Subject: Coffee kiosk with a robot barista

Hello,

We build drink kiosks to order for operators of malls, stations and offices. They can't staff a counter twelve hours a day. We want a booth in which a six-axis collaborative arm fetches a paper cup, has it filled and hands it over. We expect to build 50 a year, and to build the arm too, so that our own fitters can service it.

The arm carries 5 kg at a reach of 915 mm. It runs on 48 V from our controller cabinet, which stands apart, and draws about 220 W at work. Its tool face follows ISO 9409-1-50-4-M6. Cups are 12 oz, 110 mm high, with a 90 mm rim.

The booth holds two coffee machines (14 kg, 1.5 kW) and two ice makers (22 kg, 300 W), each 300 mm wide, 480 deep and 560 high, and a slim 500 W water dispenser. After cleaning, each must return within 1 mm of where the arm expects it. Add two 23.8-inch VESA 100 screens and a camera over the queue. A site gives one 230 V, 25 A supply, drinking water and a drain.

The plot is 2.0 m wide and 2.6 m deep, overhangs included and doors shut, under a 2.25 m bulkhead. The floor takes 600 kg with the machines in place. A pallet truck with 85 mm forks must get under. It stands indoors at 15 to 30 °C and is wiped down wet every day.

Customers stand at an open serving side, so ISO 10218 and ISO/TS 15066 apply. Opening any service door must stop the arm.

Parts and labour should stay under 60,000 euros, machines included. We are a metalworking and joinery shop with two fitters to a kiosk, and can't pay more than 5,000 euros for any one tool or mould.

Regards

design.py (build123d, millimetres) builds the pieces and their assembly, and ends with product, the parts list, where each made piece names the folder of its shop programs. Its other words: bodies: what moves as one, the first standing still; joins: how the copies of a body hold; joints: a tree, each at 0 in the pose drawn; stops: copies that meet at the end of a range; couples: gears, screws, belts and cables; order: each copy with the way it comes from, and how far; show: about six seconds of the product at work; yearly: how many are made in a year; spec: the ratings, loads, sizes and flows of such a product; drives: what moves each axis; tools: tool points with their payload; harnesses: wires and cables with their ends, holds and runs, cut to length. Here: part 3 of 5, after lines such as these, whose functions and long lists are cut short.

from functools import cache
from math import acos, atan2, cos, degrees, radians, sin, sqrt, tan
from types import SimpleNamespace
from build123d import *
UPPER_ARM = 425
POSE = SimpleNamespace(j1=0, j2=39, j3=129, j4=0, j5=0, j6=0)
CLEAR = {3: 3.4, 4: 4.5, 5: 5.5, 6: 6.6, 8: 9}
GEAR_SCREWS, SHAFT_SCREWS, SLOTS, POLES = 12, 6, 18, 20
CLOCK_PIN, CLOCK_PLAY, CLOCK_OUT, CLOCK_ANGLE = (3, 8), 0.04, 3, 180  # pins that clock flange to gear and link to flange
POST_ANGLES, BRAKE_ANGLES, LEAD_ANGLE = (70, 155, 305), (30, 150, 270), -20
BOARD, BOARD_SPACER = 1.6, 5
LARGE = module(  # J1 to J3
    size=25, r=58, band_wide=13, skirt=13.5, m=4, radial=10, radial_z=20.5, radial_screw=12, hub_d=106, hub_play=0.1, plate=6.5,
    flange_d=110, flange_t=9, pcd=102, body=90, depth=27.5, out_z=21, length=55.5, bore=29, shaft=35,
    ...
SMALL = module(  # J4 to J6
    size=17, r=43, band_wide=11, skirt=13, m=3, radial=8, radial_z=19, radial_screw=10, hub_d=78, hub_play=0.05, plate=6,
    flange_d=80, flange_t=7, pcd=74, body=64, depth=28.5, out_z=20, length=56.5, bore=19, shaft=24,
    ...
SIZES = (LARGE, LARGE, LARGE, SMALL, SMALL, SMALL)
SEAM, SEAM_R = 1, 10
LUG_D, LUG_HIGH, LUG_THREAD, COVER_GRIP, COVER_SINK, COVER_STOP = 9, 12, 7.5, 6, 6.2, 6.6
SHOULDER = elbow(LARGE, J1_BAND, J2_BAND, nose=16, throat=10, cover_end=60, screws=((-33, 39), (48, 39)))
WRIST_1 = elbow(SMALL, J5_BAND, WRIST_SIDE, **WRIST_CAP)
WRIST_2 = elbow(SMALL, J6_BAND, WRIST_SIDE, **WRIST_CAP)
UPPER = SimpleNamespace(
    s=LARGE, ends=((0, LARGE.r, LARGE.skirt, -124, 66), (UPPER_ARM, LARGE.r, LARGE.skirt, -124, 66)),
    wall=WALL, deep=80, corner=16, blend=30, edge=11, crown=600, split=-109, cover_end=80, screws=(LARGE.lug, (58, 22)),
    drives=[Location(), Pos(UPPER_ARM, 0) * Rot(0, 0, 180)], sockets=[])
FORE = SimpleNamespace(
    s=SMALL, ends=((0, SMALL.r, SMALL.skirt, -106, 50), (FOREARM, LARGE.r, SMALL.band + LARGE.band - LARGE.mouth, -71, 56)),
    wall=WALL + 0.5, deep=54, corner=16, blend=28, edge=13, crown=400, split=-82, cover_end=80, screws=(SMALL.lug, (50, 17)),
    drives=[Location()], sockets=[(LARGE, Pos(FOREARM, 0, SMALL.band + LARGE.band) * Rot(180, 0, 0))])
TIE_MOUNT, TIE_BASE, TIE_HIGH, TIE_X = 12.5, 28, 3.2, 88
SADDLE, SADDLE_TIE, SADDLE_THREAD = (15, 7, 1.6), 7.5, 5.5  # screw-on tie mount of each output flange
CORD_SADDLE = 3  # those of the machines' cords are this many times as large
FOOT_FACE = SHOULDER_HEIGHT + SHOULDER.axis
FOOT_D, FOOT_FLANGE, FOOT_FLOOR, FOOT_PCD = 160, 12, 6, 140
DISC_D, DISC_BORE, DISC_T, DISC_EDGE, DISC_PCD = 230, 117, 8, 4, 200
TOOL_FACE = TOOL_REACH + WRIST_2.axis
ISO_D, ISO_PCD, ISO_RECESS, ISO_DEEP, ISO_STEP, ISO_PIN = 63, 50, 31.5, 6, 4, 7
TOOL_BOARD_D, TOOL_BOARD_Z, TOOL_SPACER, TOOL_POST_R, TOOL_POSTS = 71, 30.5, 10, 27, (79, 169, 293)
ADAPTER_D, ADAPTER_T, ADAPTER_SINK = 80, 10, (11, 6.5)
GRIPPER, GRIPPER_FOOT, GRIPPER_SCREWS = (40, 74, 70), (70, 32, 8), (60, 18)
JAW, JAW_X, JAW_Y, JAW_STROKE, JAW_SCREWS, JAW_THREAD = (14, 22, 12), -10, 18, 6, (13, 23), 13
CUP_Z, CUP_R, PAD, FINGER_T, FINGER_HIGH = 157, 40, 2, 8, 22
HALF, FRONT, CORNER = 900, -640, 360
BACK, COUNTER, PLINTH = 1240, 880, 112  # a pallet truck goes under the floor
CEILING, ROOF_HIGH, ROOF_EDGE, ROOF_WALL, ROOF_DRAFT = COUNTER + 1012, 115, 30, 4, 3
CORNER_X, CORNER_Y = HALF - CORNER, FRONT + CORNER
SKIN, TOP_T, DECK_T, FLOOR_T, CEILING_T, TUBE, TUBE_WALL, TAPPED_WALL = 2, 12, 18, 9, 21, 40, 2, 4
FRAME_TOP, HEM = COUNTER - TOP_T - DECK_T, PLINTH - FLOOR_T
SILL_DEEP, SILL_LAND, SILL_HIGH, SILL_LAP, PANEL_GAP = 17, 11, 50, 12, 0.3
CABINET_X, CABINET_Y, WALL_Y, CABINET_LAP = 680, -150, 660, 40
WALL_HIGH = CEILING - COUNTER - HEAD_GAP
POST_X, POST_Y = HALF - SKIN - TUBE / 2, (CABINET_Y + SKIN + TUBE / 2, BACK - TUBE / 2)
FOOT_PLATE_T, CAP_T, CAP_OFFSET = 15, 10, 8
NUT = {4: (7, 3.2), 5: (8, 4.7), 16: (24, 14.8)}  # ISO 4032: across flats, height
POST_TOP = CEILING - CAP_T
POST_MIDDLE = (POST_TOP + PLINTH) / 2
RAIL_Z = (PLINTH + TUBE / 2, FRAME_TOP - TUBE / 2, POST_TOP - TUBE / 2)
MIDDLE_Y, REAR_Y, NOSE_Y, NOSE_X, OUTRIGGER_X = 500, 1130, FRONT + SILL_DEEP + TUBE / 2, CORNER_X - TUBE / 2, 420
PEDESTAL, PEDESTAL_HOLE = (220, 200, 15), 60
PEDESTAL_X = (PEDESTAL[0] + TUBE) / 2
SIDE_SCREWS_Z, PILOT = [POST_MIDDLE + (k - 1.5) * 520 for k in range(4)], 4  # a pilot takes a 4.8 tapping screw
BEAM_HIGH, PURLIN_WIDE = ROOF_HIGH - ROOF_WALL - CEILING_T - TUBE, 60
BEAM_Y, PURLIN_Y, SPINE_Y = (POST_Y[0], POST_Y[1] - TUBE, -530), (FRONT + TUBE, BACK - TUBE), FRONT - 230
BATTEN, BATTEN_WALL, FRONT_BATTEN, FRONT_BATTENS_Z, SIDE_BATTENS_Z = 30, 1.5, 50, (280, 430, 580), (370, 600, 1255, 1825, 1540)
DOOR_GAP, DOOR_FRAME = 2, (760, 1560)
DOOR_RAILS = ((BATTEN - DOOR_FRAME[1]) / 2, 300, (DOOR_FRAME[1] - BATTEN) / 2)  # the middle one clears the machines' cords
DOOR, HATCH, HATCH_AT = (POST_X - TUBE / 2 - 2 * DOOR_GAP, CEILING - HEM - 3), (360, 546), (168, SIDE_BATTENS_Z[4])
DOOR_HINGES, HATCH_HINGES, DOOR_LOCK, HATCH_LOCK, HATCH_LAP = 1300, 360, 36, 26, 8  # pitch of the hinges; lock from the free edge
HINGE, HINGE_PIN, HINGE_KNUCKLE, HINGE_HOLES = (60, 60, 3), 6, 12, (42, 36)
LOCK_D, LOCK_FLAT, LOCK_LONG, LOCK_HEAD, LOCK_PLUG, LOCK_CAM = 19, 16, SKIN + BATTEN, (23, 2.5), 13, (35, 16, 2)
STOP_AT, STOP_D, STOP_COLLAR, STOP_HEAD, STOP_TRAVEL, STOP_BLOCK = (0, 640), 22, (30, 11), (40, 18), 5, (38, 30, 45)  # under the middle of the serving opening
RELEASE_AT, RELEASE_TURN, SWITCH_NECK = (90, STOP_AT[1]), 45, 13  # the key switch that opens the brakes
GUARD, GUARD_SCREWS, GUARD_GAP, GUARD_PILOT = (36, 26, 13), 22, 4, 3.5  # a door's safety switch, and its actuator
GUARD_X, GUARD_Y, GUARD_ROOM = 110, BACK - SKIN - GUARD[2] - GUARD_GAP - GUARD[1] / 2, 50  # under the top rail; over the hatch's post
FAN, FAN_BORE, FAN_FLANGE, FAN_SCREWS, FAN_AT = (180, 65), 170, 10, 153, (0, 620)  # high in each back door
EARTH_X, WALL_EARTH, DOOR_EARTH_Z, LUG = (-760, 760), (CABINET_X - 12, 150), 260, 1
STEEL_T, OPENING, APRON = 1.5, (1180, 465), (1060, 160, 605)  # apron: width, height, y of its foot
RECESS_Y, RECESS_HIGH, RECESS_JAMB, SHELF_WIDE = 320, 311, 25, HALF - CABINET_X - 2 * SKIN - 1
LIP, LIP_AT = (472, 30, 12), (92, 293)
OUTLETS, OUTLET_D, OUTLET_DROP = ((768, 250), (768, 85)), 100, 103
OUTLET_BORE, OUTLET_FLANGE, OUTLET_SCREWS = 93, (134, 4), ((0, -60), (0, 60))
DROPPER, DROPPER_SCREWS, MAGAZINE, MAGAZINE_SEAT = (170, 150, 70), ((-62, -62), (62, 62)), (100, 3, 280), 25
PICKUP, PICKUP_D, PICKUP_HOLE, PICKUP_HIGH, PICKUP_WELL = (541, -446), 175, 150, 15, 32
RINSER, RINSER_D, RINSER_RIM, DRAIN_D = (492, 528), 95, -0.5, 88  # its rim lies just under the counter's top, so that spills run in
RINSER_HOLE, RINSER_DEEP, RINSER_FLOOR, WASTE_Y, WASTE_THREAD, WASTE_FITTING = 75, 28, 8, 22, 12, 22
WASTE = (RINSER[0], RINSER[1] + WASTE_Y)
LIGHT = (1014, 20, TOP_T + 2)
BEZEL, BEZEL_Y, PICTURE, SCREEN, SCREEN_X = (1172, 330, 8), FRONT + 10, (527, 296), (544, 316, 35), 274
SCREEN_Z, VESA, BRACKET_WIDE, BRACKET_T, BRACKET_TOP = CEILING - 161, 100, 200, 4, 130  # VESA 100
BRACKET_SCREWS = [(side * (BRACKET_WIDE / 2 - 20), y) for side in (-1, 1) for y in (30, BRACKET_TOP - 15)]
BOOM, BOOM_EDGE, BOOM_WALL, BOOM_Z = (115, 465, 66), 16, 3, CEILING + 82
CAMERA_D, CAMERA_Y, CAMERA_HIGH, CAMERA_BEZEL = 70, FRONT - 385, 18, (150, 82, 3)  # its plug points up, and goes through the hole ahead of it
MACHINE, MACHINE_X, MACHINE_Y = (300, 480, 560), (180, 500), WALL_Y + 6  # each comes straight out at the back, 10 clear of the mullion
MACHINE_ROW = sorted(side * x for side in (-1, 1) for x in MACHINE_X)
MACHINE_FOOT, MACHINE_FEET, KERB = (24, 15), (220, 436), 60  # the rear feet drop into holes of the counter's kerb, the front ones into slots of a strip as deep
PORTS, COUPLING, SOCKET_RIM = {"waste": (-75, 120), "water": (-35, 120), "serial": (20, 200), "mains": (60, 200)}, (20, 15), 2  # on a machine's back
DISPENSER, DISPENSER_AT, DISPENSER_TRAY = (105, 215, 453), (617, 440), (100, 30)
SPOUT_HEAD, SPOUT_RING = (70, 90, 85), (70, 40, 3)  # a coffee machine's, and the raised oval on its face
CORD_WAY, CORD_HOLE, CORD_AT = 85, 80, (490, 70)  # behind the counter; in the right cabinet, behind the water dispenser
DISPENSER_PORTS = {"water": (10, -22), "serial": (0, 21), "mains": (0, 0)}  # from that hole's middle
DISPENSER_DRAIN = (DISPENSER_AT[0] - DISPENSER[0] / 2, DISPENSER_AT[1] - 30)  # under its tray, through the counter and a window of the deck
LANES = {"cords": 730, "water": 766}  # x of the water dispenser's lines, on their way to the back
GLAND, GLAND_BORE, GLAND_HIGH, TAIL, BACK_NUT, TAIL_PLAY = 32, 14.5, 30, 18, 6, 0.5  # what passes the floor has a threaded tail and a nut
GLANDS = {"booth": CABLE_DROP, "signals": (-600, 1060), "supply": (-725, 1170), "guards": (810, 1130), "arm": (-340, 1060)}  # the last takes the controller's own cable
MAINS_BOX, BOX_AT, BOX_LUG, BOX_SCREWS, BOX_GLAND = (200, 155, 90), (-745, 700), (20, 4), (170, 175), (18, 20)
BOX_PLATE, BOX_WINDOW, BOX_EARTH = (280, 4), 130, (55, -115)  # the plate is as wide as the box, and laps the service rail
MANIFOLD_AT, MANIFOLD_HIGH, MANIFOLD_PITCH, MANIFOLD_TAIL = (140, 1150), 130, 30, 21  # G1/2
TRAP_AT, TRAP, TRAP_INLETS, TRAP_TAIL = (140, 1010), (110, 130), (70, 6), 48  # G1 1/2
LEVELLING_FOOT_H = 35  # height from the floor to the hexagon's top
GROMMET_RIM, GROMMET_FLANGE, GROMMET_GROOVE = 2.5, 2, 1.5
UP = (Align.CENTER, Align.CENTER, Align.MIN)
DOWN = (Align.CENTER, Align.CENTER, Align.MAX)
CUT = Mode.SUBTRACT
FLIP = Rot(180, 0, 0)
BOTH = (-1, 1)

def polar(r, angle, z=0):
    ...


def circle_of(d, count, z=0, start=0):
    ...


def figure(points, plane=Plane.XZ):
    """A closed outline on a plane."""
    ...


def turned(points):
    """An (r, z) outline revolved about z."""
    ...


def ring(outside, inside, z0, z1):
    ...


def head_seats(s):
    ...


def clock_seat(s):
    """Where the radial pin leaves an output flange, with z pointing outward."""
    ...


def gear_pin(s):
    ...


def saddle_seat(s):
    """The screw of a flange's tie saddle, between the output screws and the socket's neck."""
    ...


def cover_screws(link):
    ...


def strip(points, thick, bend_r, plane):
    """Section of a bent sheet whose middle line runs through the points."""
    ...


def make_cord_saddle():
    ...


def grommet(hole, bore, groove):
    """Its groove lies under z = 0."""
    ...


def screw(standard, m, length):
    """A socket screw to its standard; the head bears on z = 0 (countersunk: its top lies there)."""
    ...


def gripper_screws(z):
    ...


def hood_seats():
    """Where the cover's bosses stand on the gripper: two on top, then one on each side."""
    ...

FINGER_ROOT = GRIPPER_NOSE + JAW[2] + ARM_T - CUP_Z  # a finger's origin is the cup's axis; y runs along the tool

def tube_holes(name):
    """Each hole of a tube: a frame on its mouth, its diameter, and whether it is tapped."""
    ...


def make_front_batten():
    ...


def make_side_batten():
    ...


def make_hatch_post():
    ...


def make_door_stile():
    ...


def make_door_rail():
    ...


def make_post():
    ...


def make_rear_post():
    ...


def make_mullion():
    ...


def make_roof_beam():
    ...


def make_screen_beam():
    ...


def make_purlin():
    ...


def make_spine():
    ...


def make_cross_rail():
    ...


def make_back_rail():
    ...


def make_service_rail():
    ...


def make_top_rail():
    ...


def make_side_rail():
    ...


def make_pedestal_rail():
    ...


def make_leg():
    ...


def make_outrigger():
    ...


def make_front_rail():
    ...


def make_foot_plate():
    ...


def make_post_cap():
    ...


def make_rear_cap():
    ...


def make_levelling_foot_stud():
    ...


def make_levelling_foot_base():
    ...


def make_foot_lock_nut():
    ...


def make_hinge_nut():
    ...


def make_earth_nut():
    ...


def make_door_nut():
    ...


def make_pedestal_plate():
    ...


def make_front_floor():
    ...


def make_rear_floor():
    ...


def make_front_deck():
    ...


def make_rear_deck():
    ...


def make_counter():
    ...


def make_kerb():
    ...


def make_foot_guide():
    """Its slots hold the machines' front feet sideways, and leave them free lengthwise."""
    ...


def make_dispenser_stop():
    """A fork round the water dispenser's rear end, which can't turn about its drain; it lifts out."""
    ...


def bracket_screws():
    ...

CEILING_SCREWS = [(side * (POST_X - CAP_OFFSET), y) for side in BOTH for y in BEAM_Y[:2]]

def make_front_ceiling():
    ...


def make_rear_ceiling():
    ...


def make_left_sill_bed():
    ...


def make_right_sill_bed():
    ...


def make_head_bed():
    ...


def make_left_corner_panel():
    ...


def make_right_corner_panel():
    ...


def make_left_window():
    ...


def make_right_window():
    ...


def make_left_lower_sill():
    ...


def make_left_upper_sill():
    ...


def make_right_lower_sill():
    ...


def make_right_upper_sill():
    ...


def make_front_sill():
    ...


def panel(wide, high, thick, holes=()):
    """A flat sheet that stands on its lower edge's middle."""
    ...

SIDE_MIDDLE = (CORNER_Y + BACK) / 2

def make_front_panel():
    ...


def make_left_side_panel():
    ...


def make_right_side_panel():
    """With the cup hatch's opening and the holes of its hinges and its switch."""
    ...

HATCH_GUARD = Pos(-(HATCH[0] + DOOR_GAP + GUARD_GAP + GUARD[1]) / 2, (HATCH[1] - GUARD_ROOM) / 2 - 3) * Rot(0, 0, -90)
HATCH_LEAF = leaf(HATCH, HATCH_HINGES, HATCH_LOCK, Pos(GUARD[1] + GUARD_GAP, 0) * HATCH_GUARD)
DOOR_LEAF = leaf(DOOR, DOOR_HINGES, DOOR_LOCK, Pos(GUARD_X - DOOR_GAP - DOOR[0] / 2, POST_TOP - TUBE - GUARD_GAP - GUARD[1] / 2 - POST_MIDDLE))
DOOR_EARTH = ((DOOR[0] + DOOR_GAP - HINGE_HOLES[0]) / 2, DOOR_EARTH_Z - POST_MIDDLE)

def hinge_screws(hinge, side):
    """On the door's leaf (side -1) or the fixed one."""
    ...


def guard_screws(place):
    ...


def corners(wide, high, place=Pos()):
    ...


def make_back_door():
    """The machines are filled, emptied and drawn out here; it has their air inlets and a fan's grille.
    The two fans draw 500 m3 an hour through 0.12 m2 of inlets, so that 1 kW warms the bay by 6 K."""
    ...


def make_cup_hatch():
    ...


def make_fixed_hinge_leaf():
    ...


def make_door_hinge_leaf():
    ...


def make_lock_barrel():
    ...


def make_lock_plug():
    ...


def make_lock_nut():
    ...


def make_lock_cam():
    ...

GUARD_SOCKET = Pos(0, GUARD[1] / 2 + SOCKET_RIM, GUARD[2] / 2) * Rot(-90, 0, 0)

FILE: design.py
FAN_SOCKET, DROPPER_SOCKET = Pos(FAN[0] / 2, 0, FAN[1] / 2) * Rot(0, 90, 0), Pos(-60, 50, DROPPER[2] + SOCKET_RIM)


def socket_rim(mouth):
    return mouth * ring(11, 0, -2 * SOCKET_RIM, 0)


def make_guard_actuator():
    with BuildPart() as part:
        Box(*GUARD, align=UP)
        fillet(part.edges().filter_by(Axis.Z), 2)
        with Locations(*guard_screws(Pos())):
            Hole(CLEAR[4] / 2)
    return part.part


def make_guard_switch():
    with BuildPart() as part:
        add(make_guard_actuator())
        add(socket_rim(GUARD_SOCKET))
    return part.part


def make_fan():
    """It blows toward its flange; a guard of rings closes the inlet."""
    side, deep = FAN
    with BuildPart() as part:
        with BuildSketch():
            RectangleRounded(side, side, 10)
            with Locations(*corners(FAN_SCREWS, FAN_SCREWS)):
                Circle(CLEAR[4] / 2, mode=CUT)
        extrude(amount=FAN_FLANGE)
        Cylinder(FAN_BORE / 2 + 3, deep, align=UP)
        Hole(FAN_BORE / 2)
        add(ring(70, 0, FAN_FLANGE, deep))
        with Locations((0, 0, deep / 2)), PolarLocations(54, 5):
            Box(50, 44, 2, rotation=(40, 0, 0))
        with Locations((0, 0, deep)), PolarLocations(0, 2, angular_range=180):
            Box(FAN_BORE + 2, 4, 2, align=DOWN)
        for d in range(90, FAN_BORE, 17):
            add(ring(d, d - 4, deep - 2, deep))
        add(socket_rim(FAN_SOCKET))
    return part.part


def switch_collar():
    with BuildPart() as part:
        Cylinder(STOP_COLLAR[0] / 2, STOP_COLLAR[1], align=UP)
        fillet(part.edges().group_by(Axis.Z)[-1], 1.2)
        Cylinder(STOP_D / 2, SWITCH_NECK, align=DOWN)
    return part.part


def make_release_switch_body():
    with BuildPart() as part:
        add(switch_collar())
        add(ring(LOCK_PLUG + 0.1, 0, -8, STOP_COLLAR[1]), mode=CUT)
    return part.part


def make_release_switch_plug():
    with BuildPart() as part:
        add(ring(LOCK_PLUG, 0, -8, STOP_COLLAR[1]))
        Box(2.3, 7.8, STOP_COLLAR[1], align=UP, mode=CUT)  # keyway
    return part.part


def make_stop_button_body():
    with BuildPart() as part:
        add(switch_collar())
        add(ring(18.1, 0, 0, STOP_COLLAR[1]), mode=CUT)
        add(ring(20.4, 0, 0, STOP_TRAVEL + 2), mode=CUT)
    return part.part


def make_stop_button_head():
    under = STOP_COLLAR[1] + STOP_TRAVEL + 3
    with BuildPart() as part:
        add(ring(STOP_HEAD[0], 0, under, under + STOP_HEAD[1]))
        fillet(part.edges().group_by(Axis.Z)[-1], STOP_HEAD[1] / 2)
        add(ring(18, 0, STOP_TRAVEL, under))
        add(ring(20, 0, STOP_TRAVEL, STOP_TRAVEL + 2))
    return part.part


def contact_block():
    with BuildPart() as part:
        with Locations((0, 0, -SKIN)):
            Box(*STOP_BLOCK, align=DOWN)
        Cylinder(STOP_D / 2, SWITCH_NECK, align=DOWN, mode=CUT)
    return part.part


def make_stop_button_contacts():
    return contact_block()


def make_release_switch_contacts():
    return contact_block()


# ================================================================ services
# The mains box's origin is the middle of its back; y points up and z toward the door. Frames of the glands' tips point outward.
CORD_GLANDS = [Pos(-MAINS_BOX[0] / 2 - BOX_GLAND[1], (2.5 - k) * 24, TUBE / 2) * Rot(0, -90, 0) for k in range(6)]
SUPPLY_GLAND, EARTH_GLAND = (Pos(x, -MAINS_BOX[1] / 2 - BOX_GLAND[1], GLANDS["supply"][1] - REAR_Y + TUBE / 2) * Rot(90, 0, 0)
                             for x in (BOX_AT[0] - GLANDS["supply"][0], BOX_EARTH[0]))
WATER_OUTLETS = [((k - 2) * MANIFOLD_PITCH, 0, MANIFOLD_HIGH + COUPLING[1]) for k in range(5)]
WASTE_INLETS = circle_of(*TRAP_INLETS, TRAP[1] + COUPLING[1], -30)


def make_box_plate():
    with BuildPart() as part:
        with BuildSketch():
            with Locations((0, FRAME_TOP - TAPPED_WALL - BOX_AT[1])):
                RectangleRounded(MAINS_BOX[0], BOX_PLATE[0], 6, align=(Align.CENTER, Align.MAX))
            RectangleRounded(BOX_WINDOW, BOX_WINDOW, 15, mode=CUT)
            with Locations(*corners(*BOX_SCREWS), BOX_EARTH):
                Circle(5 / 2, mode=CUT)
        extrude(amount=BOX_PLATE[1])
    return part.part


def make_mains_box():
    wide, high, deep = MAINS_BOX
    with BuildPart() as part:
        with BuildSketch():
            RectangleRounded(wide, high + 2 * BOX_LUG[0], 6)
            with Locations(*corners(*BOX_SCREWS)):
                Circle(CLEAR[5] / 2, mode=CUT)
        extrude(amount=BOX_LUG[1])
        with BuildSketch():
            RectangleRounded(wide, high, 6)
        extrude(amount=deep - 12)
        with BuildSketch():  # the flap over its switches
            RectangleRounded(wide - 40, high / 2, 6)
        extrude(amount=deep)
        for d, tips in ((BOX_GLAND[0], (*CORD_GLANDS, EARTH_GLAND)), (GLAND, (SUPPLY_GLAND,))):
            with Locations(*tips):
                Cylinder(d / 2, BOX_GLAND[1], align=DOWN)
    return part.part


def back_nut(thread):
    with BuildPart() as part:
        with BuildSketch():
            RegularPolygon((thread + 7) / 2, 6, major_radius=False, rotation=30)
            Circle(thread / 2, mode=CUT)
        extrude(amount=BACK_NUT)
    return part.part


def bulkhead(thread):
    """A hexagon that stands on the floor, and the tail that passes it."""
    with BuildPart() as part:
        add(back_nut(thread))
        add(ring(thread, 0, -TAIL, BACK_NUT))
    return part.part


def make_gland_nut():
    return back_nut(GLAND)


def make_manifold_nut():
    return back_nut(MANIFOLD_TAIL)


def make_trap_nut():
    return back_nut(TRAP_TAIL)


def make_cable_gland():
    with BuildPart() as part:
        Cylinder(GLAND / 2 + 2, GLAND_HIGH, align=UP)
        fillet(part.edges().group_by(Axis.Z)[-1], 7)
        add(bulkhead(GLAND))
        Hole(GLAND_BORE / 2)
        add(ring(GLAND - 6, 0, -TAIL, GLAND_HIGH / 2), mode=CUT)
    return part.part


def make_water_manifold():
    with BuildPart() as part:
        add(bulkhead(MANIFOLD_TAIL))
        Cylinder(MANIFOLD_TAIL / 2, MANIFOLD_HIGH, align=UP)
        with Locations((0, 0, MANIFOLD_HIGH / 2)):  # stop valve, with its handle toward the door
            Cylinder(16, 44)
            Box(10, 32, 10, align=(Align.CENTER, Align.MIN, Align.CENTER))
            with Locations((0, 36)):
                Box(12, 8, 56)
        with Locations((0, 0, MANIFOLD_HIGH)):
            Box(len(WATER_OUTLETS) * MANIFOLD_PITCH, 25, 25, align=DOWN)
        with Locations(*WATER_OUTLETS):
            Cylinder(14 / 2, COUPLING[1], align=DOWN)
        add(ring(14, 0, -TAIL, 0), mode=CUT)
    return part.part


def make_waste_trap():
    with BuildPart() as part:
        Cylinder(TRAP[0] / 2, TRAP[1], align=UP)
        fillet(part.edges().group_by(Axis.Z)[-1], 6)
        add(ring(TRAP_TAIL, 40, -TAIL, 0))
        with Locations(*WASTE_INLETS):
            Cylinder(COUPLING[0] / 2, COUPLING[1], align=DOWN)
    return part.part


# ================================================================ inside the booth
def cabinet_line(side):
    x, front, rear = CABINET_X + SKIN / 2, CABINET_Y + SKIN / 2, WALL_Y + STEEL_T + SKIN / 2
    return [(side * (HALF - SKIN - 1), front), (side * x, front), (side * x, rear), (side * (CABINET_X - CABINET_LAP), rear)]


def earth_hole(side):
    """The screw that bonds the machine wall to a cabinet."""
    return (side * WALL_EARTH[0], WALL_Y + STEEL_T + SKIN / 2, WALL_EARTH[1])


def make_left_cabinet():
    with BuildPart() as part:
        extrude(strip(cabinet_line(-1), SKIN, SKIN, Plane.XY), WALL_HIGH, dir=(0, 0, 1))
        with Locations(Pos(earth_hole(-1)) * Rot(90, 0, 0)):
            Hole(CLEAR[5] / 2, SKIN)
    return part.part


def make_right_cabinet():
    with BuildPart() as part:
        extrude(strip(cabinet_line(1), SKIN, SKIN, Plane.XY), WALL_HIGH, dir=(0, 0, 1))
        with Locations((CABINET_X, RECESS_Y, 0)):  # the arm reaches the cup outlets through here
            Box(4 * SKIN, RECESS_Y - CABINET_Y - RECESS_JAMB, RECESS_HIGH, align=(Align.CENTER, Align.MAX, Align.MIN), mode=CUT)
        with Locations(Pos(CABINET_X, *CORD_AT) * Rot(0, 90, 0)):
            Hole(CORD_HOLE / 2, 2 * SKIN)
        with Locations(Pos(earth_hole(1)) * Rot(90, 0, 0)):
            Hole(CLEAR[5] / 2, SKIN)
    return part.part


def make_waste_fitting():
    """Push-in fitting of the waste hose."""
    with BuildPart() as part:
        with BuildSketch():
            RegularPolygon(19 / 2, 6, major_radius=False)
        extrude(amount=8)
        Cylinder(18 / 2, WASTE_FITTING, align=UP)
        Cylinder(WASTE_THREAD / 2, RINSER_FLOOR, align=DOWN)
        Hole(7 / 2)
    return part.part


def make_cord_grommet():
    return grommet(CORD_HOLE, CORD_HOLE - 6, SKIN)


def make_recess_lip():
    return panel(*LIP)


def shelf_line():
    y, z = RECESS_Y + SKIN / 2, RECESS_HIGH + SKIN / 2
    return [(y + 40, SKIN / 2), (y, SKIN / 2), (y, z), (POST_Y[0] + (TUBE + SKIN) / 2, z), (POST_Y[0] + (TUBE + SKIN) / 2, z + 40)]

def shelf_holes():
    sizes = [((0, 0), OUTLET_D + 0.4), *[(at, CLEAR[4]) for at in (*OUTLET_SCREWS, *DROPPER_SCREWS)]]
    return [((x + u, y + v, RECESS_HIGH), d) for x, y in OUTLETS for (u, v), d in sizes]


def make_cup_shelf():
    with BuildPart() as part:
        extrude(strip(shelf_line(), SKIN, SKIN, Plane.YZ.offset(CABINET_X + SKIN)), SHELF_WIDE, dir=(1, 0, 0))
        for at, d in shelf_holes():
            with Locations(at):
                Hole(d / 2, 2 * SKIN)
    return part.part


def cup_outlet_outline():
    r, bore, flange, thick = OUTLET_D / 2, OUTLET_BORE / 2, OUTLET_FLANGE[0] / 2, OUTLET_FLANGE[1]
    return [(bore + 1.5, 1.8), (r, 1.8), (r, 0), (flange, 0), (flange, -thick), (r, -thick), (r, 2 - OUTLET_DROP), (r - 2, -OUTLET_DROP),
            (bore, -OUTLET_DROP), (bore, -thick)]


def make_cup_outlet():
    """A plain chute under each dropper; two thumb screws let it down for washing."""
    with BuildPart() as part:
        revolve(figure(cup_outlet_outline()), Axis.Z)
        with Locations(*OUTLET_SCREWS):
            Hole(CLEAR[4] / 2)
    return part.part


def make_cup_dropper():
    """Its scrolls part the lowest cup from the stack and carry the rest meanwhile."""
    long, wide, high = DROPPER
    with BuildPart() as part:
        with BuildSketch():
            with Locations(((long - wide) / 2, 0)):
                RectangleRounded(long, wide, 10)
        extrude(amount=high)
        with Locations((0, 0, high)):
            CounterBoreHole(OUTLET_BORE / 2, MAGAZINE[0] / 2 + 0.3, MAGAZINE_SEAT)
        with Locations(*OUTLET_SCREWS, *DROPPER_SCREWS):
            Cylinder(4 / 2, 10, align=UP, mode=CUT)
        add(socket_rim(DROPPER_SOCKET))
    return part.part


def make_cup_magazine():
    d, wall, high = MAGAZINE
    return ring(d, d - 2 * wall, 0, high)


def make_thumb_screw():
    """DIN 464, M4 x 12."""
    return turned([(0, -12), (1.6, -12), (2, -11.6), (2, 0), (4, 0), (4, 6), (7.6, 6), (8, 6.4), (8, 9.1), (7.6, 9.5), (0, 9.5)])


def pickup_ring_outline():
    r, neck = PICKUP_D / 2, PICKUP_HOLE / 2 - 0.3
    return [(r - 14, PICKUP_HIGH), (r - 3, PICKUP_HIGH), (r, PICKUP_HIGH - 3), (r, 0), (neck, 0), (neck, -PICKUP_WELL - 5),
            (0, -PICKUP_WELL - 5), (0, -PICKUP_WELL), (neck - 7, -PICKUP_WELL), (neck - 4, 3 - PICKUP_WELL), (neck - 4, PICKUP_HIGH - 3)]


def make_pickup_ring():
    return turned(pickup_ring_outline())


def drip_cup_outline():
    r, neck, seat = RINSER_D / 2, RINSER_HOLE / 2 - 0.4, DRAIN_D / 2 + 0.3
    return [(seat, RINSER_RIM), (r - 1, RINSER_RIM), (r, RINSER_RIM - 1), (r, -TOP_T), (neck, -TOP_T), (neck, -RINSER_DEEP), (0, -RINSER_DEEP),
            (0, RINSER_FLOOR - RINSER_DEEP), (neck - 3, RINSER_FLOOR - RINSER_DEEP), (neck - 3, RINSER_RIM - STEEL_T), (seat, RINSER_RIM - STEEL_T)]


def make_drip_cup():
    with BuildPart() as part:
        revolve(figure(drip_cup_outline()), Axis.Z)
        with Locations((0, WASTE_Y)):  # thread of the waste hose's fitting
            Hole(WASTE_THREAD / 2)
    return part.part


def make_drain_cover():
    with BuildPart() as part:
        with BuildSketch():
            Circle(DRAIN_D / 2)
            Circle(11, mode=CUT)  # a finger lifts it here
            with PolarLocations(28, 10):
                Circle(5, mode=CUT)
        extrude(amount=STEEL_T)
    return part.part


def make_machine_wall():
    with BuildPart() as part:
        with BuildSketch():
            Rectangle(2 * CABINET_X - 6, WALL_HIGH, align=(Align.CENTER, Align.MIN))
            Rectangle(*OPENING, align=(Align.CENTER, Align.MIN), mode=CUT)
            with Locations(*[(side * WALL_EARTH[0], WALL_EARTH[1]) for side in BOTH]):
                Circle(CLEAR[5] / 2, mode=CUT)
        extrude(amount=STEEL_T)
    return part.part


def apron_line():
    _, high, foot = APRON
    return [(WALL_Y, STEEL_T / 2), (foot, STEEL_T / 2), (WALL_Y - 18, high), (WALL_Y + 2, high)]


def make_apron():
    with BuildPart() as part:
        extrude(strip(apron_line(), STEEL_T, STEEL_T, Plane.YZ.offset(-APRON[0] / 2)), APRON[0], dir=(1, 0, 0))
    return part.part


def make_bezel():
    with BuildPart() as part:
        with BuildSketch():
            RectangleRounded(*BEZEL[:2], 3, align=(Align.CENTER, Align.MAX))
            with Locations(*[(side * SCREEN_X, SCREEN_Z - CEILING) for side in BOTH]):
                Rectangle(*PICTURE, mode=CUT)
        extrude(amount=BEZEL[2])
    return part.part


def vesa_holes(z):
    return [(a * VESA / 2, b * VESA / 2, z) for a in BOTH for b in BOTH]


def make_screen():
    with BuildPart() as part:
        Box(*SCREEN[:2], 14, align=DOWN)
        Box(PICTURE[0] - 1, PICTURE[1] - 1, BEZEL[2] - 2, align=UP)
        Box(300, 200, SCREEN[2], align=DOWN)
        with Locations(*vesa_holes(-SCREEN[2])):
            Cylinder(4 / 2, 9, align=UP, mode=CUT)
    return part.part


def bracket_line():
    top = CEILING - SCREEN_Z - BRACKET_T / 2
    return [(BRACKET_T / 2, -VESA / 2 - 20), (BRACKET_T / 2, top), (BRACKET_TOP, top)]


def bracket_holes():
    return [*[Rot(90, 0, 0) * Pos(p) for p in vesa_holes(0)], *[Pos(x, y, CEILING - SCREEN_Z) for x, y in BRACKET_SCREWS]]


def make_screen_bracket():
    with BuildPart() as part:
        extrude(strip(bracket_line(), BRACKET_T, BRACKET_T + 1, Plane.YZ.offset(-BRACKET_WIDE / 2)), BRACKET_WIDE, dir=(1, 0, 0))
        with Locations(*bracket_holes()):
            Cylinder(5 / 2, 4 * BRACKET_T, mode=CUT)
    return part.part


def make_light_strip():
    with BuildPart() as part:
        with BuildSketch():
            RectangleRounded(*LIGHT[:2], 7)
        extrude(amount=LIGHT[2])
        chamfer(part.faces().sort_by(Axis.Z)[-1].edges(), 1.5)
    return part.part


def sockets(ports, align):
    """Self-closing hose couplings, an IEC 60320 C14 inlet and a D-sub 9."""
    with BuildPart() as part:
        with Locations(*[ports[sort] for sort in ("water", "waste") if sort in ports]):
            Cylinder(COUPLING[0] / 2, COUPLING[1], align=align)
        for socket, size in (("mains", (31, 23)), ("serial", (31, 13))):
            with Locations(ports[socket]):
                Box(*size, SOCKET_RIM, align=align)
    return part.part


def drink_machine(spout):
    """A counter machine with its cup bay, drip tray and spout at -y; all four of its lines unplug at the back."""
    wide, deep, high = MACHINE
    with BuildPart() as part:
        with BuildSketch(Plane.XY.offset(high)):
            RectangleRounded(wide, deep, 25, align=(Align.CENTER, Align.MIN))
        extrude(amount=MACHINE_FOOT[1] - high)
        with Locations((0, deep / 2)), GridLocations(*MACHINE_FEET, 2, 2):
            Cylinder(MACHINE_FOOT[0] / 2, MACHINE_FOOT[1], align=UP)
        with Locations(Plane.XZ.offset(-deep)):
            add(sockets(PORTS, DOWN))
        with BuildSketch(Plane.XY.offset(APRON[1])):
            RectangleRounded(wide - 90, 240, 50)
        extrude(amount=OPENING[1] - APRON[1], mode=CUT)
        with BuildSketch(Plane.XY.offset(APRON[1])):
            RectangleRounded(wide - 130, 110, 50, align=(Align.CENTER, Align.MIN))
        extrude(amount=55)
        with Locations((0, 55, APRON[1] + 55)):
            with GridLocations(16, 0, 7, 1):
                Box(6, 70, 8, mode=CUT)
        with Locations((0, 55, OPENING[1])):
            add(spout)
    return part.part


def make_coffee_machine():
    (wide, deep, high), (long, across, rim) = SPOUT_HEAD, SPOUT_RING
    with BuildPart() as spout:
        with BuildSketch():
            RectangleRounded(wide, deep, 14)
        extrude(amount=-high)
        with Locations((-12, 0, -high), (12, 0, -high)):
            Cylinder(5, 12, align=DOWN)
        with BuildSketch(Plane.XZ.offset(deep / 2)), Locations((0, -high / 2)):
            SlotOverall(long, across, rotation=90)
            SlotOverall(long - 2 * rim, across - 2 * rim, rotation=90, mode=CUT)
            Rectangle(across, rim)
        extrude(amount=rim)
    return drink_machine(spout.part)


def make_ice_maker():
    return drink_machine(turned([(25, 0), (48, 0), (48, -40), (30, -80), (25, -80)]))


def make_water_dispenser():
    wide, deep, high = DISPENSER
    with BuildPart() as part:
        with BuildSketch():
            RectangleRounded(wide, deep, 12)
        extrude(amount=high)
        with Locations((0, 0, 95)):
            Box(wide, deep, 205, align=(Align.MAX, Align.CENTER, Align.MIN), mode=CUT)
        with Locations((-wide / 4, 0, 300)):
            Cylinder(12, 20, align=DOWN)
        with Locations((-wide / 2, 0)):
            Cylinder(DISPENSER_TRAY[0] / 2, DISPENSER_TRAY[1], align=UP)
            with Locations((-DISPENSER_TRAY[0] / 5, 0, DISPENSER_TRAY[1])), GridLocations(0, 12, 1, 5):
                Box(DISPENSER_TRAY[0] / 4, 4, 8, mode=CUT)
        with Locations(*[(18, -deep / 2, 60 + 10 * k) for k in range(3)]):  # vents
            Box(46, 6, 4, mode=CUT)
        with Locations(Plane.YZ.offset(wide / 2) * Pos(CORD_AT[0] - DISPENSER_AT[1], CORD_AT[1])):
            add(sockets(DISPENSER_PORTS, UP))
        with Locations(Vector(DISPENSER_DRAIN) - Vector(DISPENSER_AT)):
            Cylinder(COUPLING[0] / 2, COUPLING[1], align=DOWN)
    return part.part


# ================================================================ where everything stands
def turn(angle):
    return Rot(0, 0, angle)


def seat_of(link):
    return link.sockets[0][1]


# DRIVE[k] is the frame of a joint's housing, OUTPUT[k] that of its output flange.
FOOT = Pos(0, 0, FRAME_TOP + FOOT_FACE) * FLIP
DRIVE, OUTPUT = [FOOT * turn(-POSE.j1)], [FOOT]
OUTPUT.append(DRIVE[0] * seat_of(SHOULDER))
DRIVE.append(OUTPUT[1] * turn(-POSE.j2))
DRIVE.append(DRIVE[1] * UPPER.drives[1])
for next_link, angle in ((FORE, POSE.j3), (WRIST_1, POSE.j4 - 90), (WRIST_2, -POSE.j5 - 90)):
    OUTPUT.append(DRIVE[-1] * turn(angle))
    DRIVE.append(OUTPUT[-1] * seat_of(next_link).inverse())
OUTPUT.append(DRIVE[5] * turn(POSE.j6))
HAND = OUTPUT[5] * Pos(0, 0, TOOL_FACE)
HOUSED_IN = (SHOULDER, UPPER, UPPER, FORE, WRIST_1, WRIST_2)
WRIST_CAPS = [DRIVE[k] * Pos(0, 0, HOUSED_IN[k].axis - WRIST_1.axis) for k in (4, 5)]
FINGERS = [HAND * Plane((JAW_X, 0, CUP_Z), x_dir=(0, side, 0), z_dir=(side, 0, 0)).location for side in (1, -1)]
PADS = [FINGERS[0] * turn(angle) for angle in (0, 180)]
SADDLES = [frame * saddle_seat(s) for frame, s in zip(OUTPUT[:5], SIZES)]
GROMMETS = [frame * Pos(0, 0, s.board - (BOARD - GROMMET_GROOVE) / 2) for frame, s in zip(DRIVE, SIZES)]
FLANGE_GROMMET = OUTPUT[5] * Pos(0, 0, TOOL_BOARD_Z + (BOARD + GROMMET_GROOVE) / 2)
ALONG_X, ALONG_Y = (Plane((0, 0, 0), x_dir=(0, 0, -1), z_dir=along).location for along in ((1, 0, 0), (0, 1, 0)))  # a tube's holes look down
UPRIGHT, SIDEWAYS, OVER = Rot(90, 0, 0), Plane.YZ.location, turn(180)


def placed(frames, s, spots=lambda s: [(0, 0, 0)]):
    """Places in each joint of one size (None: in all six)."""
    return [frame * (p if isinstance(p, Location) else Pos(p)) for frame, size in zip(frames, SIZES) if s in (size, None) for p in spots(size)]


def from_behind(points):
    return [Pos(p) * FLIP for p in points]


def posts(s, z):
    return [turn(a) * Pos(s.post_r, 0, z) * FLIP for a in POST_ANGLES]


def clocking_pins(s):
    return [Pos(gear_pin(s)) * Pos(0, 0, -CLOCK_OUT), clock_seat(s) * Pos(0, 0, CLOCK_OUT - CLOCK_PIN[1])]


def corner(side):
    return Pos(side * CORNER_X, CORNER_Y, COUNTER)


def on_beam_wall(link, x):
    """A frame on the inside of a beam's flat side, z pointing inward."""
    (_, _, _, face0, wide0), (length, _, _, face1, wide1) = link.ends
    flare = (wide1 - wide0) / 2 / length
    origin = (x, wide0 / 2 - link.wall + flare * x, face0 + (face1 - face0) * x / length + 24)
    return Plane(origin, x_dir=(1, flare, 0), z_dir=(flare, -1, 0)).location


def stuck(origin, along, normal):
    return Plane(origin, x_dir=along, z_dir=normal).location


def on_door(n, at):
    """A place of a door's sheet, on its outer face; the right door's sheet is turned over."""
    return DOORS[n][0] * (FLIP * at * FLIP if n == 1 else at)


def pilots(name, copies, lift):
    """Seats of the screws in these copies of a tube."""
    return [FRAME[name][n] * mouth * Pos(0, 0, lift) for n in copies for mouth, d, _ in tube_holes(name) if d <= 5]


TIE_MOUNTS = [DRIVE[1] * on_beam_wall(UPPER, TIE_X), DRIVE[1] * on_beam_wall(UPPER, UPPER_ARM - TIE_X), DRIVE[3] * on_beam_wall(FORE, TIE_X)]
FRAME = {
    "Post": [Pos(side * POST_X, POST_Y[0], POST_MIDDLE) * turn(90 - 90 * side) for side in BOTH],
    "Rear post": [Pos(side * POST_X, POST_Y[1], POST_MIDDLE) * Rot(0, 90 - 90 * side, 0) for side in BOTH],
    "Cross rail": [Pos(0, y, z) * ALONG_X for y in (POST_Y[0], MIDDLE_Y) for z in RAIL_Z[:2]],
    "Service rail": [Pos(0, REAR_Y, RAIL_Z[1]) * ALONG_X],
    "Top rail": [Pos(0, POST_Y[1] - SKIN, RAIL_Z[2]) * ALONG_X],
    "Back rail": [Pos(0, POST_Y[1] - SKIN, RAIL_Z[0]) * ALONG_X * OVER],
    "Mullion": [Pos(0, BACK - SKIN - BATTEN / 2, POST_MIDDLE)],
    "Side rail": [Pos(side * POST_X, sum(POST_Y) / 2, z) * ALONG_Y for side in BOTH for z in RAIL_Z[:2]],
    "Pedestal rail": [Pos(side * PEDESTAL_X, (POST_Y[0] + MIDDLE_Y) / 2, z) * ALONG_Y for side in BOTH for z in RAIL_Z[:2]],
    "Leg": [Pos(side * x, y, sum(RAIL_Z[:2]) / 2) for x, y in ((PEDESTAL_X, POST_Y[0]), (PEDESTAL_X, -POST_Y[0]), (NOSE_X, NOSE_Y)) for side in BOTH],
    "Outrigger": [Pos(side * OUTRIGGER_X, (POST_Y[0] + NOSE_Y) / 2, z) * ALONG_Y for side in BOTH for z in RAIL_Z[:2]],
    "Front rail": [Pos(0, NOSE_Y, z) * ALONG_X for z in RAIL_Z[:2]],
    # The roof's frame is a weldment of its own: it carries the ceiling, the screens and the boom.
    "Roof beam": [Pos(0, y, CEILING + CEILING_T + BEAM_HIGH / 2) * ALONG_X for y in BEAM_Y[:2]],
    "Screen beam": [Pos(0, BEAM_Y[2], CEILING + CEILING_T + BEAM_HIGH / 2) * ALONG_X],
    "Purlin": [Pos(side * CORNER_X, sum(PURLIN_Y) / 2, CEILING + CEILING_T + BEAM_HIGH + TUBE / 2) * ALONG_Y * OVER for side in BOTH],
    "Spine": [Pos(0, (SPINE_Y + PURLIN_Y[1]) / 2, CEILING + CEILING_T + BEAM_HIGH + TUBE / 2) * ALONG_Y * OVER],
}
FEET = [Pos(side * POST_X, y) for y in POST_Y for side in BOTH]
SIDE_BATTENS = [Pos(side * (HALF - SKIN - BATTEN / 2), sum(POST_Y) / 2, z) * ALONG_Y for side, count in ((-1, 5), (1, 4)) for z in SIDE_BATTENS_Z[:count]]
DOORS = [*[(stuck((side * (DOOR[0] / 2 + DOOR_GAP), BACK, POST_MIDDLE), (side, 0, 0), (0, 1, 0)), DOOR_LEAF) for side in BOTH],
         (Pos(HALF, *HATCH_AT) * SIDEWAYS, HATCH_LEAF)]
DOOR_SHEETS = [DOORS[0][0] * Pos(0, 0, -SKIN), DOORS[1][0] * FLIP]
DOOR_FRAMES = [place * Pos(6, 0, -SKIN - BATTEN / 2) for place, _ in DOORS[:2]]
HINGES, LOCKS = [place * hinge for place, door in DOORS for hinge in door.hinges], [place * door.lock for place, door in DOORS]
HINGE_SEATS = [seat for side in BOTH for hinge in HINGES for seat in hinge_screws(hinge, side)]  # the doors', then the posts', then the side panel's
EARTH_STUDS = [*[(Pos((sheet * Pos(DOOR_EARTH)).position.X, BACK, DOOR_EARTH_Z) * Rot(-90, 0, 0), SKIN) for sheet in DOOR_SHEETS],
               *[(Pos(side * WALL_EARTH[0], WALL_Y, COUNTER + WALL_EARTH[1]) * UPRIGHT, STEEL_T + SKIN) for side in (1, -1)]]  # seat, grip
EARTH_NUTS = [seat * FLIP * Pos(0, 0, grip + lift) for lift, count in ((0, 4), (NUT[5][1] + LUG, 3)) for seat, grip in EARTH_STUDS[:count]]
STOP_BUTTON, RELEASE_SWITCH = (Pos(x, FRONT, z) * UPRIGHT for x, z in (STOP_AT, RELEASE_AT))
INSIDE = Pos(0, 0, -SKIN) * FLIP  # from a sheet's outer face to its inner
ACTUATORS, FANS = [on_door(n, door.actuator) for n, (_, door) in enumerate(DOORS)], [on_door(n, Pos(FAN_AT)) for n in (0, 1)]
GUARDS = [*[Pos(side * GUARD_X, GUARD_Y, POST_TOP - TUBE) * FLIP for side in BOTH], DOORS[2][0] * HATCH_GUARD * INSIDE]  # y points to the socket
DOOR_BOLTS = [(seat, GUARD[2]) for place in (*ACTUATORS, DOORS[2][0] * HATCH_GUARD) for seat in guard_screws(place)]  # seat, grip
DOOR_BOLTS += [(seat, FAN_FLANGE) for place in FANS for seat in corners(FAN_SCREWS, FAN_SCREWS, place)]
BOX = stuck((BOX_AT[0], REAR_Y - TUBE / 2, BOX_AT[1]), (-1, 0, 0), (0, 1, 0))
CORD_SADDLES = [seat * OVER for seat in pilots("Service rail", (0,), 0)]
TIE_BASES = {  # by the copy that they stick on; x runs along the bundle. They only guide: glands and screwed saddles take the pull.
    "Front ceiling-1": [Pos(x, y, CEILING + CEILING_T) * turn(160) for x, y in ((-150, -440), (-420, -380), (-680, -300))],
    "Post-1": [Pos(TUBE / 2 - POST_X, POST_Y[0], z) * Rot(0, 90, 0) for z in (1700, 1380, 1060, 640, 340)],
    "Rear post-1": [stuck((TUBE / 2 - POST_X, POST_Y[1], 1770), (0, 0, 1), (1, 0, 0))],
    "Rear post-2": [stuck((POST_X - TUBE / 2, POST_Y[1], z), (0, 0, -1), (-1, 0, 0)) for z in (1720, 1500, 1280, 960, 640, 340)],
    "Top rail-1": [stuck((x, POST_Y[1] - SKIN - TUBE / 2, RAIL_Z[2]), (1, 0, 0), (0, -1, 0)) for x in (-680, -340, 0, 340, 680)],
    "Front rail-2": [Pos(-150, NOSE_Y, FRAME_TOP - TUBE) * FLIP],
    "Outrigger-2": [Pos(-OUTRIGGER_X, -480, FRAME_TOP - TUBE) * FLIP],
    "Front deck-1": [Pos(x, y, FRAME_TOP) * turn(angle) * FLIP for x, y, angle in ((-520, -480, 135), (-640, -380, 140), (-740, -270, 130))],
    "Service rail-1": [stuck((x, REAR_Y + TUBE / 2, RAIL_Z[1]), (0, 0, -1), (0, 1, 0))
                       for x in (*[x + PORTS["water"][0] for x in MACHINE_ROW], LANES["water"], *[x + PORTS["waste"][0] for x in MACHINE_ROW])],
    "Counter-1": [Pos(x, y, COUNTER) * turn(90) for x in LANES.values() for y in (760, 1000)],
    "Right cabinet-1": [stuck((CABINET_X + SKIN, 430, 1230), (0, 1, -1), (1, 0, 0))],
    "Side batten-9": [stuck((HALF - SKIN - BATTEN, y, SIDE_BATTENS_Z[3]), (0, 1, 0), (-1, 0, 0)) for y in (20, 360, 700, 1040)],
    **{f"Door stile-{2 * n}": [Pos(0, 0, 530) * place * Pos((DOOR_FRAME[0] - BATTEN) / 2, 0, -BATTEN / 2) * FLIP * turn(90)] for n, place in enumerate(DOOR_FRAMES, 1)}}
UNDER_SHELF = [Pos(x, y, COUNTER + RECESS_HIGH) for x, y in OUTLETS]
CAMERA = Pos(0, CAMERA_Y, BOOM_Z - BOOM[2] / 2 - CAMERA_BEZEL[2])
SCREWS = {  # name: standard, thread, length, places. All that join metal to metal in the arm go in with thread lock.
    "Gear screw 25": ("ISO4762", 4, 16, placed(DRIVE, LARGE, lambda s: circle_of(s.pcd, GEAR_SCREWS, s.flange_t))),
    "Gear screw 17": ("ISO4762", 3, 12, placed(DRIVE, SMALL, lambda s: circle_of(s.pcd, GEAR_SCREWS, s.flange_t))),
    "Output screw 25": ("ISO4762", 4, 12, placed(OUTPUT, LARGE, lambda s: circle_of(s.out_pcd, GEAR_SCREWS, s.top))),
    "Output screw 17": ("ISO4762", 3, 10, placed(OUTPUT, SMALL, lambda s: circle_of(s.out_pcd, GEAR_SCREWS, s.top))),
    **{f"Shaft screw {s.size}": ("ISO4762", 3, s.grip + 4, placed(DRIVE, s, lambda s: from_behind(circle_of(s.in_pcd, SHAFT_SCREWS, s.in_z - s.grip))))
       for s in (LARGE, SMALL)},
    **{f"Brake screw {s.size}": ("ISO4762", 3, s.brake_grip + s.bearing[2],
                                 placed(DRIVE, s, lambda s: from_behind([polar(s.brake_pcd / 2, a, s.wall - s.brake_grip) for a in BRAKE_ANGLES])))
       for s in (LARGE, SMALL)},
    **{f"Link screw {s.size}": ("ISO10642", s.m, s.radial_screw, placed(OUTPUT, s, head_seats)) for s in (LARGE, SMALL)},
    "Board screw": ("ISO4762", 3, 16, placed(DRIVE, None, lambda s: posts(s, s.board - BOARD))),
    "Cover screw": ("ISO4762", 3, 12, [frame * Pos(x, y, link.split - COVER_GRIP) * FLIP for frame, link in zip(DRIVE, HOUSED_IN) for x, y in cover_screws(link)]),
    "Saddle screw": ("ISO7380", 3, 6, [seat * Pos(0, 0, SADDLE[2]) for seat in SADDLES]),
    "Foot screw": ("ISO4762", 8, 30, from_behind(circle_of(FOOT_PCD, 4, FRAME_TOP - PEDESTAL[2]))),
    "Disc screw": ("ISO10642", 5, 50, [Pos(p) for p in circle_of(DISC_PCD, 4, COUNTER + SEAM + DISC_T, 45)]),
    "Tool board screw": ("ISO4762", 3, 16, [OUTPUT[5] * Pos(polar(TOOL_POST_R, a, TOOL_BOARD_Z)) * FLIP for a in TOOL_POSTS]),
    "Adapter screw with thread lock": ("ISO4762", 6, 16, [HAND * Pos(p) for p in circle_of(ISO_PCD, 4, ADAPTER_T - ADAPTER_SINK[1], 45)]),
    "Gripper screw": ("ISO4762", 4, 16, [HAND * Pos(p) for p in gripper_screws(ADAPTER_T + GRIPPER_FOOT[2])]),
    "Hood screw": ("ISO4762", 3, 12, [HAND * seat * Pos(0, 0, COVER_GRIP) for seat in hood_seats()]),
    "Finger screw": ("ISO4762", 4, 30, [HAND * Pos(JAW_X, side * y, CUP_Z + FINGER_ROOT + FINGER_T - 1) for side in (1, -1) for y in JAW_SCREWS]),
    "Floor screw": ("TAPPING", 4.8, 25, [seat for name in ("Side rail", "Pedestal rail", "Outrigger") for seat in pilots(name, (0, 2), FLOOR_T)]),
    "Ceiling screw": ("ISO4762", 8, 35, [Pos(x, y, CEILING + CEILING_T + TUBE_WALL) for x, y in CEILING_SCREWS]),
    "Hanger screw": ("TAPPING", 4.8, 32, pilots("Roof beam", (0, 1), CEILING_T) + pilots("Screen beam", (0,), CEILING_T)),
    "Side screw": ("ISO7380", 4, 10, [Pos(side * HALF, y, z) * Rot(0, 90 * side, 0) for side in BOTH for y in POST_Y for z in SIDE_SCREWS_Z]),
    "Hinge screw": ("ISO7380", 5, 12, [seat * Pos(0, 0, HINGE[2]) for seat in HINGE_SEATS]),
    "Earth screw": ("ISO7380", 5, 16, [seat for seat, _ in EARTH_STUDS] + pilots("Back rail", (0,), LUG) + [BOX * Pos(*BOX_EARTH, LUG)]),
    "Box screw": ("ISO7380", 5, 12, corners(*BOX_SCREWS, BOX * Pos(0, 0, BOX_LUG[1]))),
    "Cord saddle screw": ("TAPPING", 4.8, 16, [seat * Pos(0, 0, CORD_SADDLE * SADDLE[2]) for seat in CORD_SADDLES]),
    "Guard screw": ("TAPPING", 4.2, 19, pilots("Top rail", (0,), GUARD[2])),
    "Door screw": ("ISO7380", 4, 20, [seat for seat, _ in DOOR_BOLTS]),
    "Dropper screw": ("ISO7380", 4, 10, [place * Pos(at) * FLIP for place in UNDER_SHELF for at in DROPPER_SCREWS]),
    "Screen screw": ("ISO7380", 4, 10, [Pos(side * SCREEN_X, BEZEL_Y + SCREEN[2] + BRACKET_T, SCREEN_Z) * Rot(-90, 0, 0) * Pos(p)
                                        for side in BOTH for p in vesa_holes(0)]),
    "Bracket screw": ("TAPPING", 4.2, 19, [Pos(x, y, CEILING - BRACKET_T) * FLIP for x, y in bracket_screws()]),
    "Roof screw": ("TAPPING", 4.8, 16, pilots("Purlin", (0, 1), ROOF_WALL)),
    "Boom screw": ("TAPPING", 4.8, 16, pilots("Spine", (0,), ROOF_WALL)),
}


def each(places, piece):
    return [place * piece for place in places]


def screws(name):
    return each(SCREWS[name][3], screw(*SCREWS[name][:3]))


if __name__ == "__main__":
    assembly = Compound(children=[
        *each(FRAME["Post"], make_post()),  # Post
        *each(FRAME["Rear post"], make_rear_post()),  # Rear post
        *each(FRAME["Mullion"], make_mullion()),  # Mullion
        *each(FRAME["Roof beam"], make_roof_beam()),  # Roof beam
        *each(FRAME["Screen beam"], make_screen_beam()),  # Screen beam
        *each(FRAME["Purlin"], make_purlin()),  # Purlin
        *each(FRAME["Spine"], make_spine()),  # Spine
        *each(FRAME["Cross rail"], make_cross_rail()),  # Cross rail
        *each(FRAME["Back rail"], make_back_rail()),  # Back rail
        *each(FRAME["Service rail"], make_service_rail()),  # Service rail
        *each(FRAME["Top rail"], make_top_rail()),  # Top rail
        *each(FRAME["Side rail"], make_side_rail()),  # Side rail
        *each(FRAME["Pedestal rail"], make_pedestal_rail()),  # Pedestal rail
        *each(FRAME["Leg"], make_leg()),  # Leg
        *each(FRAME["Outrigger"], make_outrigger()),  # Outrigger
        *each(FRAME["Front rail"], make_front_rail()),  # Front rail
        *each([foot * Pos(0, 0, PLINTH - FOOT_PLATE_T) for foot in FEET], make_foot_plate()),  # Foot plate
        *each([FEET[0] * Pos(0, 0, POST_TOP), FEET[1] * Pos(0, 0, POST_TOP) * OVER], make_post_cap()),  # Post cap
        *each([FEET[2] * Pos(0, 0, CEILING) * FLIP, FEET[3] * Pos(0, 0, POST_TOP) * OVER], make_rear_cap()),  # Rear cap
        *each([foot * Pos(0, 0, LEVELLING_FOOT_H) for foot in FEET], make_levelling_foot_stud()),  # Levelling foot stud
        *each([foot * Pos(0, 0, LEVELLING_FOOT_H) for foot in FEET], make_levelling_foot_base()),  # Levelling foot base
        *each([foot * Pos(0, 0, PLINTH - FOOT_PLATE_T) * FLIP for foot in FEET], make_foot_lock_nut()),  # Foot lock nut
        Pos(0, 0, FRAME_TOP - PEDESTAL[2]) * make_pedestal_plate(),  # Pedestal plate-1
        Pos(0, 0, HEM) * make_front_floor(),  # Front floor-1
        Pos(0, 0, HEM) * make_rear_floor(),  # Rear floor-1
        Pos(0, 0, FRAME_TOP) * make_front_deck(),  # Front deck-1
        Pos(0, 0, FRAME_TOP) * make_rear_deck(),  # Rear deck-1
        Pos(0, 0, COUNTER - TOP_T) * make_counter(),  # Counter-1
        Pos(0, MACHINE_Y, COUNTER) * make_kerb(),  # Kerb-1
        Pos(0, MACHINE_Y, COUNTER) * make_foot_guide(),  # Foot guide-1
        Pos(*DISPENSER_AT, COUNTER) * make_dispenser_stop(),  # Dispenser stop-1
        BOX * Pos(0, 0, -BOX_PLATE[1]) * make_box_plate(),  # Box plate-1
        BOX * make_mains_box(),  # Mains box-1
        *each(CORD_SADDLES, make_cord_saddle()),  # Cord saddle
        *each([Pos(*at, PLINTH) for at in GLANDS.values()], make_cable_gland()),  # Cable gland
        *each([Pos(*at, HEM) * FLIP for at in GLANDS.values()], make_gland_nut()),  # Gland nut
        Pos(*MANIFOLD_AT, PLINTH) * make_water_manifold(),  # Water manifold-1
        Pos(*MANIFOLD_AT, HEM) * FLIP * make_manifold_nut(),  # Manifold nut-1
        Pos(*TRAP_AT, PLINTH) * make_waste_trap(),  # Waste trap-1
        Pos(*TRAP_AT, HEM) * FLIP * make_trap_nut(),  # Trap nut-1
        Pos(0, FRONT, COUNTER) * make_front_sill(),  # Front sill-1
        corner(-1) * make_left_lower_sill(),  # Left lower sill-1

        corner(-1) * make_left_upper_sill(),  # Left upper sill-1
        corner(1) * make_right_lower_sill(),  # Right lower sill-1
        corner(1) * make_right_upper_sill(),  # Right upper sill-1
        Pos(0, FRONT + SKIN, HEM) * UPRIGHT * make_front_panel(),  # Front panel-1
        corner(-1) * make_left_corner_panel(),  # Left corner panel-1
        corner(1) * make_right_corner_panel(),  # Right corner panel-1
        corner(-1) * make_left_window(),  # Left window-1
        corner(1) * make_right_window(),  # Right window-1
        corner(-1) * make_left_sill_bed(),  # Left sill bed-1
        corner(1) * make_right_sill_bed(),  # Right sill bed-1
        *each([corner(side) * Pos(0, 0, CEILING + CEILING_T / 2 - COUNTER) * Rot(0, 90 - 90 * side, 0) for side in BOTH], make_head_bed()),  # Head bed
        Pos(-HALF, SIDE_MIDDLE, HEM) * SIDEWAYS * make_left_side_panel(),  # Left side panel-1
        Pos(HALF - SKIN, SIDE_MIDDLE, HEM) * SIDEWAYS * make_right_side_panel(),  # Right side panel-1
        *each([Pos(0, FRONT + (SKIN + SILL_DEEP) / 2, z) * ALONG_X for z in FRONT_BATTENS_Z], make_front_batten()),  # Front batten
        *each(SIDE_BATTENS, make_side_batten()),  # Side batten
        DOORS[2][0] * Pos(HATCH_LAP - (HATCH[0] + BATTEN) / 2, 0, -SKIN - BATTEN / 2) * UPRIGHT * make_hatch_post(),  # Hatch post-1
        DOORS[2][0] * Pos(0, 0, -SKIN) * make_cup_hatch(),  # Cup hatch-1
        *each(DOOR_SHEETS, make_back_door()),  # Back door
        *each([place * Pos(side * (DOOR_FRAME[0] - BATTEN) / 2, 0) * UPRIGHT for place in DOOR_FRAMES for side in BOTH], make_door_stile()),  # Door stile
        *each([Pos(0, 0, z) * place * ALONG_X for place in DOOR_FRAMES for z in DOOR_RAILS], make_door_rail()),  # Door rail
        *each(HINGES, make_fixed_hinge_leaf()),  # Fixed hinge leaf
        *each(HINGES, make_door_hinge_leaf()),  # Door hinge leaf
        *each(LOCKS, make_lock_barrel()),  # Lock barrel
        *each(LOCKS, make_lock_plug()),  # Lock plug
        *each(LOCKS, make_lock_nut()),  # Lock nut
        *each(LOCKS, make_lock_cam()),  # Lock cam
        *each([seat * Pos(0, 0, -SKIN) * FLIP for seat in HINGE_SEATS[:12] + HINGE_SEATS[20:]], make_hinge_nut()),  # Hinge nut
        *each(EARTH_NUTS, make_earth_nut()),  # Earth nut
        STOP_BUTTON * make_stop_button_body(),  # Stop button body-1
        STOP_BUTTON * make_stop_button_head(),  # Stop button head-1
        STOP_BUTTON * make_stop_button_contacts(),  # Stop button contacts-1
        RELEASE_SWITCH * make_release_switch_body(),  # Release switch body-1
        RELEASE_SWITCH * make_release_switch_plug(),  # Release switch plug-1
        RELEASE_SWITCH * make_release_switch_contacts(),  # Release switch contacts-1
        *each(GUARDS, make_guard_switch()),  # Guard switch
        *each([place * INSIDE for place in ACTUATORS], make_guard_actuator()),  # Guard actuator
        *each([place * INSIDE for place in FANS], make_fan()),  # Fan
        *each([seat * INSIDE * Pos(0, 0, grip) for seat, grip in DOOR_BOLTS], make_door_nut()),  # Door nut
        Pos(0, 0, COUNTER) * make_left_cabinet(),  # Left cabinet-1
        Pos(0, 0, COUNTER) * make_right_cabinet(),  # Right cabinet-1
        Pos(0, 0, COUNTER) * make_cup_shelf(),  # Cup shelf-1
        *each(UNDER_SHELF, make_cup_outlet()),  # Cup outlet
        *each([place * Pos(0, 0, SKIN) for place in UNDER_SHELF], make_cup_dropper()),  # Cup dropper
        *each([place * Pos(0, 0, SKIN + DROPPER[2] - MAGAZINE_SEAT) for place in UNDER_SHELF], make_cup_magazine()),  # Cup magazine
        *each([place * Pos(*at, -OUTLET_FLANGE[1]) * FLIP for place in UNDER_SHELF for at in OUTLET_SCREWS], make_thumb_screw()),  # Thumb screw
        Pos(CABINET_X - LIP[2], LIP_AT[0], COUNTER + LIP_AT[1]) * SIDEWAYS * make_recess_lip(),  # Recess lip-1
        Pos(CABINET_X + SKIN, CORD_AT[0], COUNTER + CORD_AT[1]) * SIDEWAYS * make_cord_grommet(),  # Cord grommet-1
        Pos(0, WALL_Y + STEEL_T, COUNTER) * UPRIGHT * make_machine_wall(),  # Machine wall-1
        Pos(0, 0, COUNTER) * make_apron(),  # Apron-1
        Pos(*PICKUP, COUNTER) * make_pickup_ring(),  # Pickup ring-1
        Pos(*RINSER, COUNTER) * make_drip_cup(),  # Drip cup-1
        Pos(*RINSER, COUNTER + RINSER_RIM - STEEL_T) * make_drain_cover(),  # Drain cover-1
        Pos(*WASTE, COUNTER - RINSER_DEEP) * FLIP * make_waste_fitting(),  # Waste fitting-1
        Pos(0, FRONT + SILL_DEEP + LIGHT[1] / 2 + 0.2, COUNTER - TOP_T) * make_light_strip(),  # Light strip-1
        *each([Pos(side * MACHINE_X[0], MACHINE_Y, COUNTER) for side in BOTH], make_coffee_machine()),  # Coffee machine
        *each([Pos(side * MACHINE_X[1], MACHINE_Y, COUNTER) for side in BOTH], make_ice_maker()),  # Ice maker
        Pos(*DISPENSER_AT, COUNTER) * make_water_dispenser(),  # Water dispenser-1
        Pos(0, 0, CEILING) * make_front_ceiling(),  # Front ceiling-1
        Pos(0, 0, CEILING) * make_rear_ceiling(),  # Rear ceiling-1
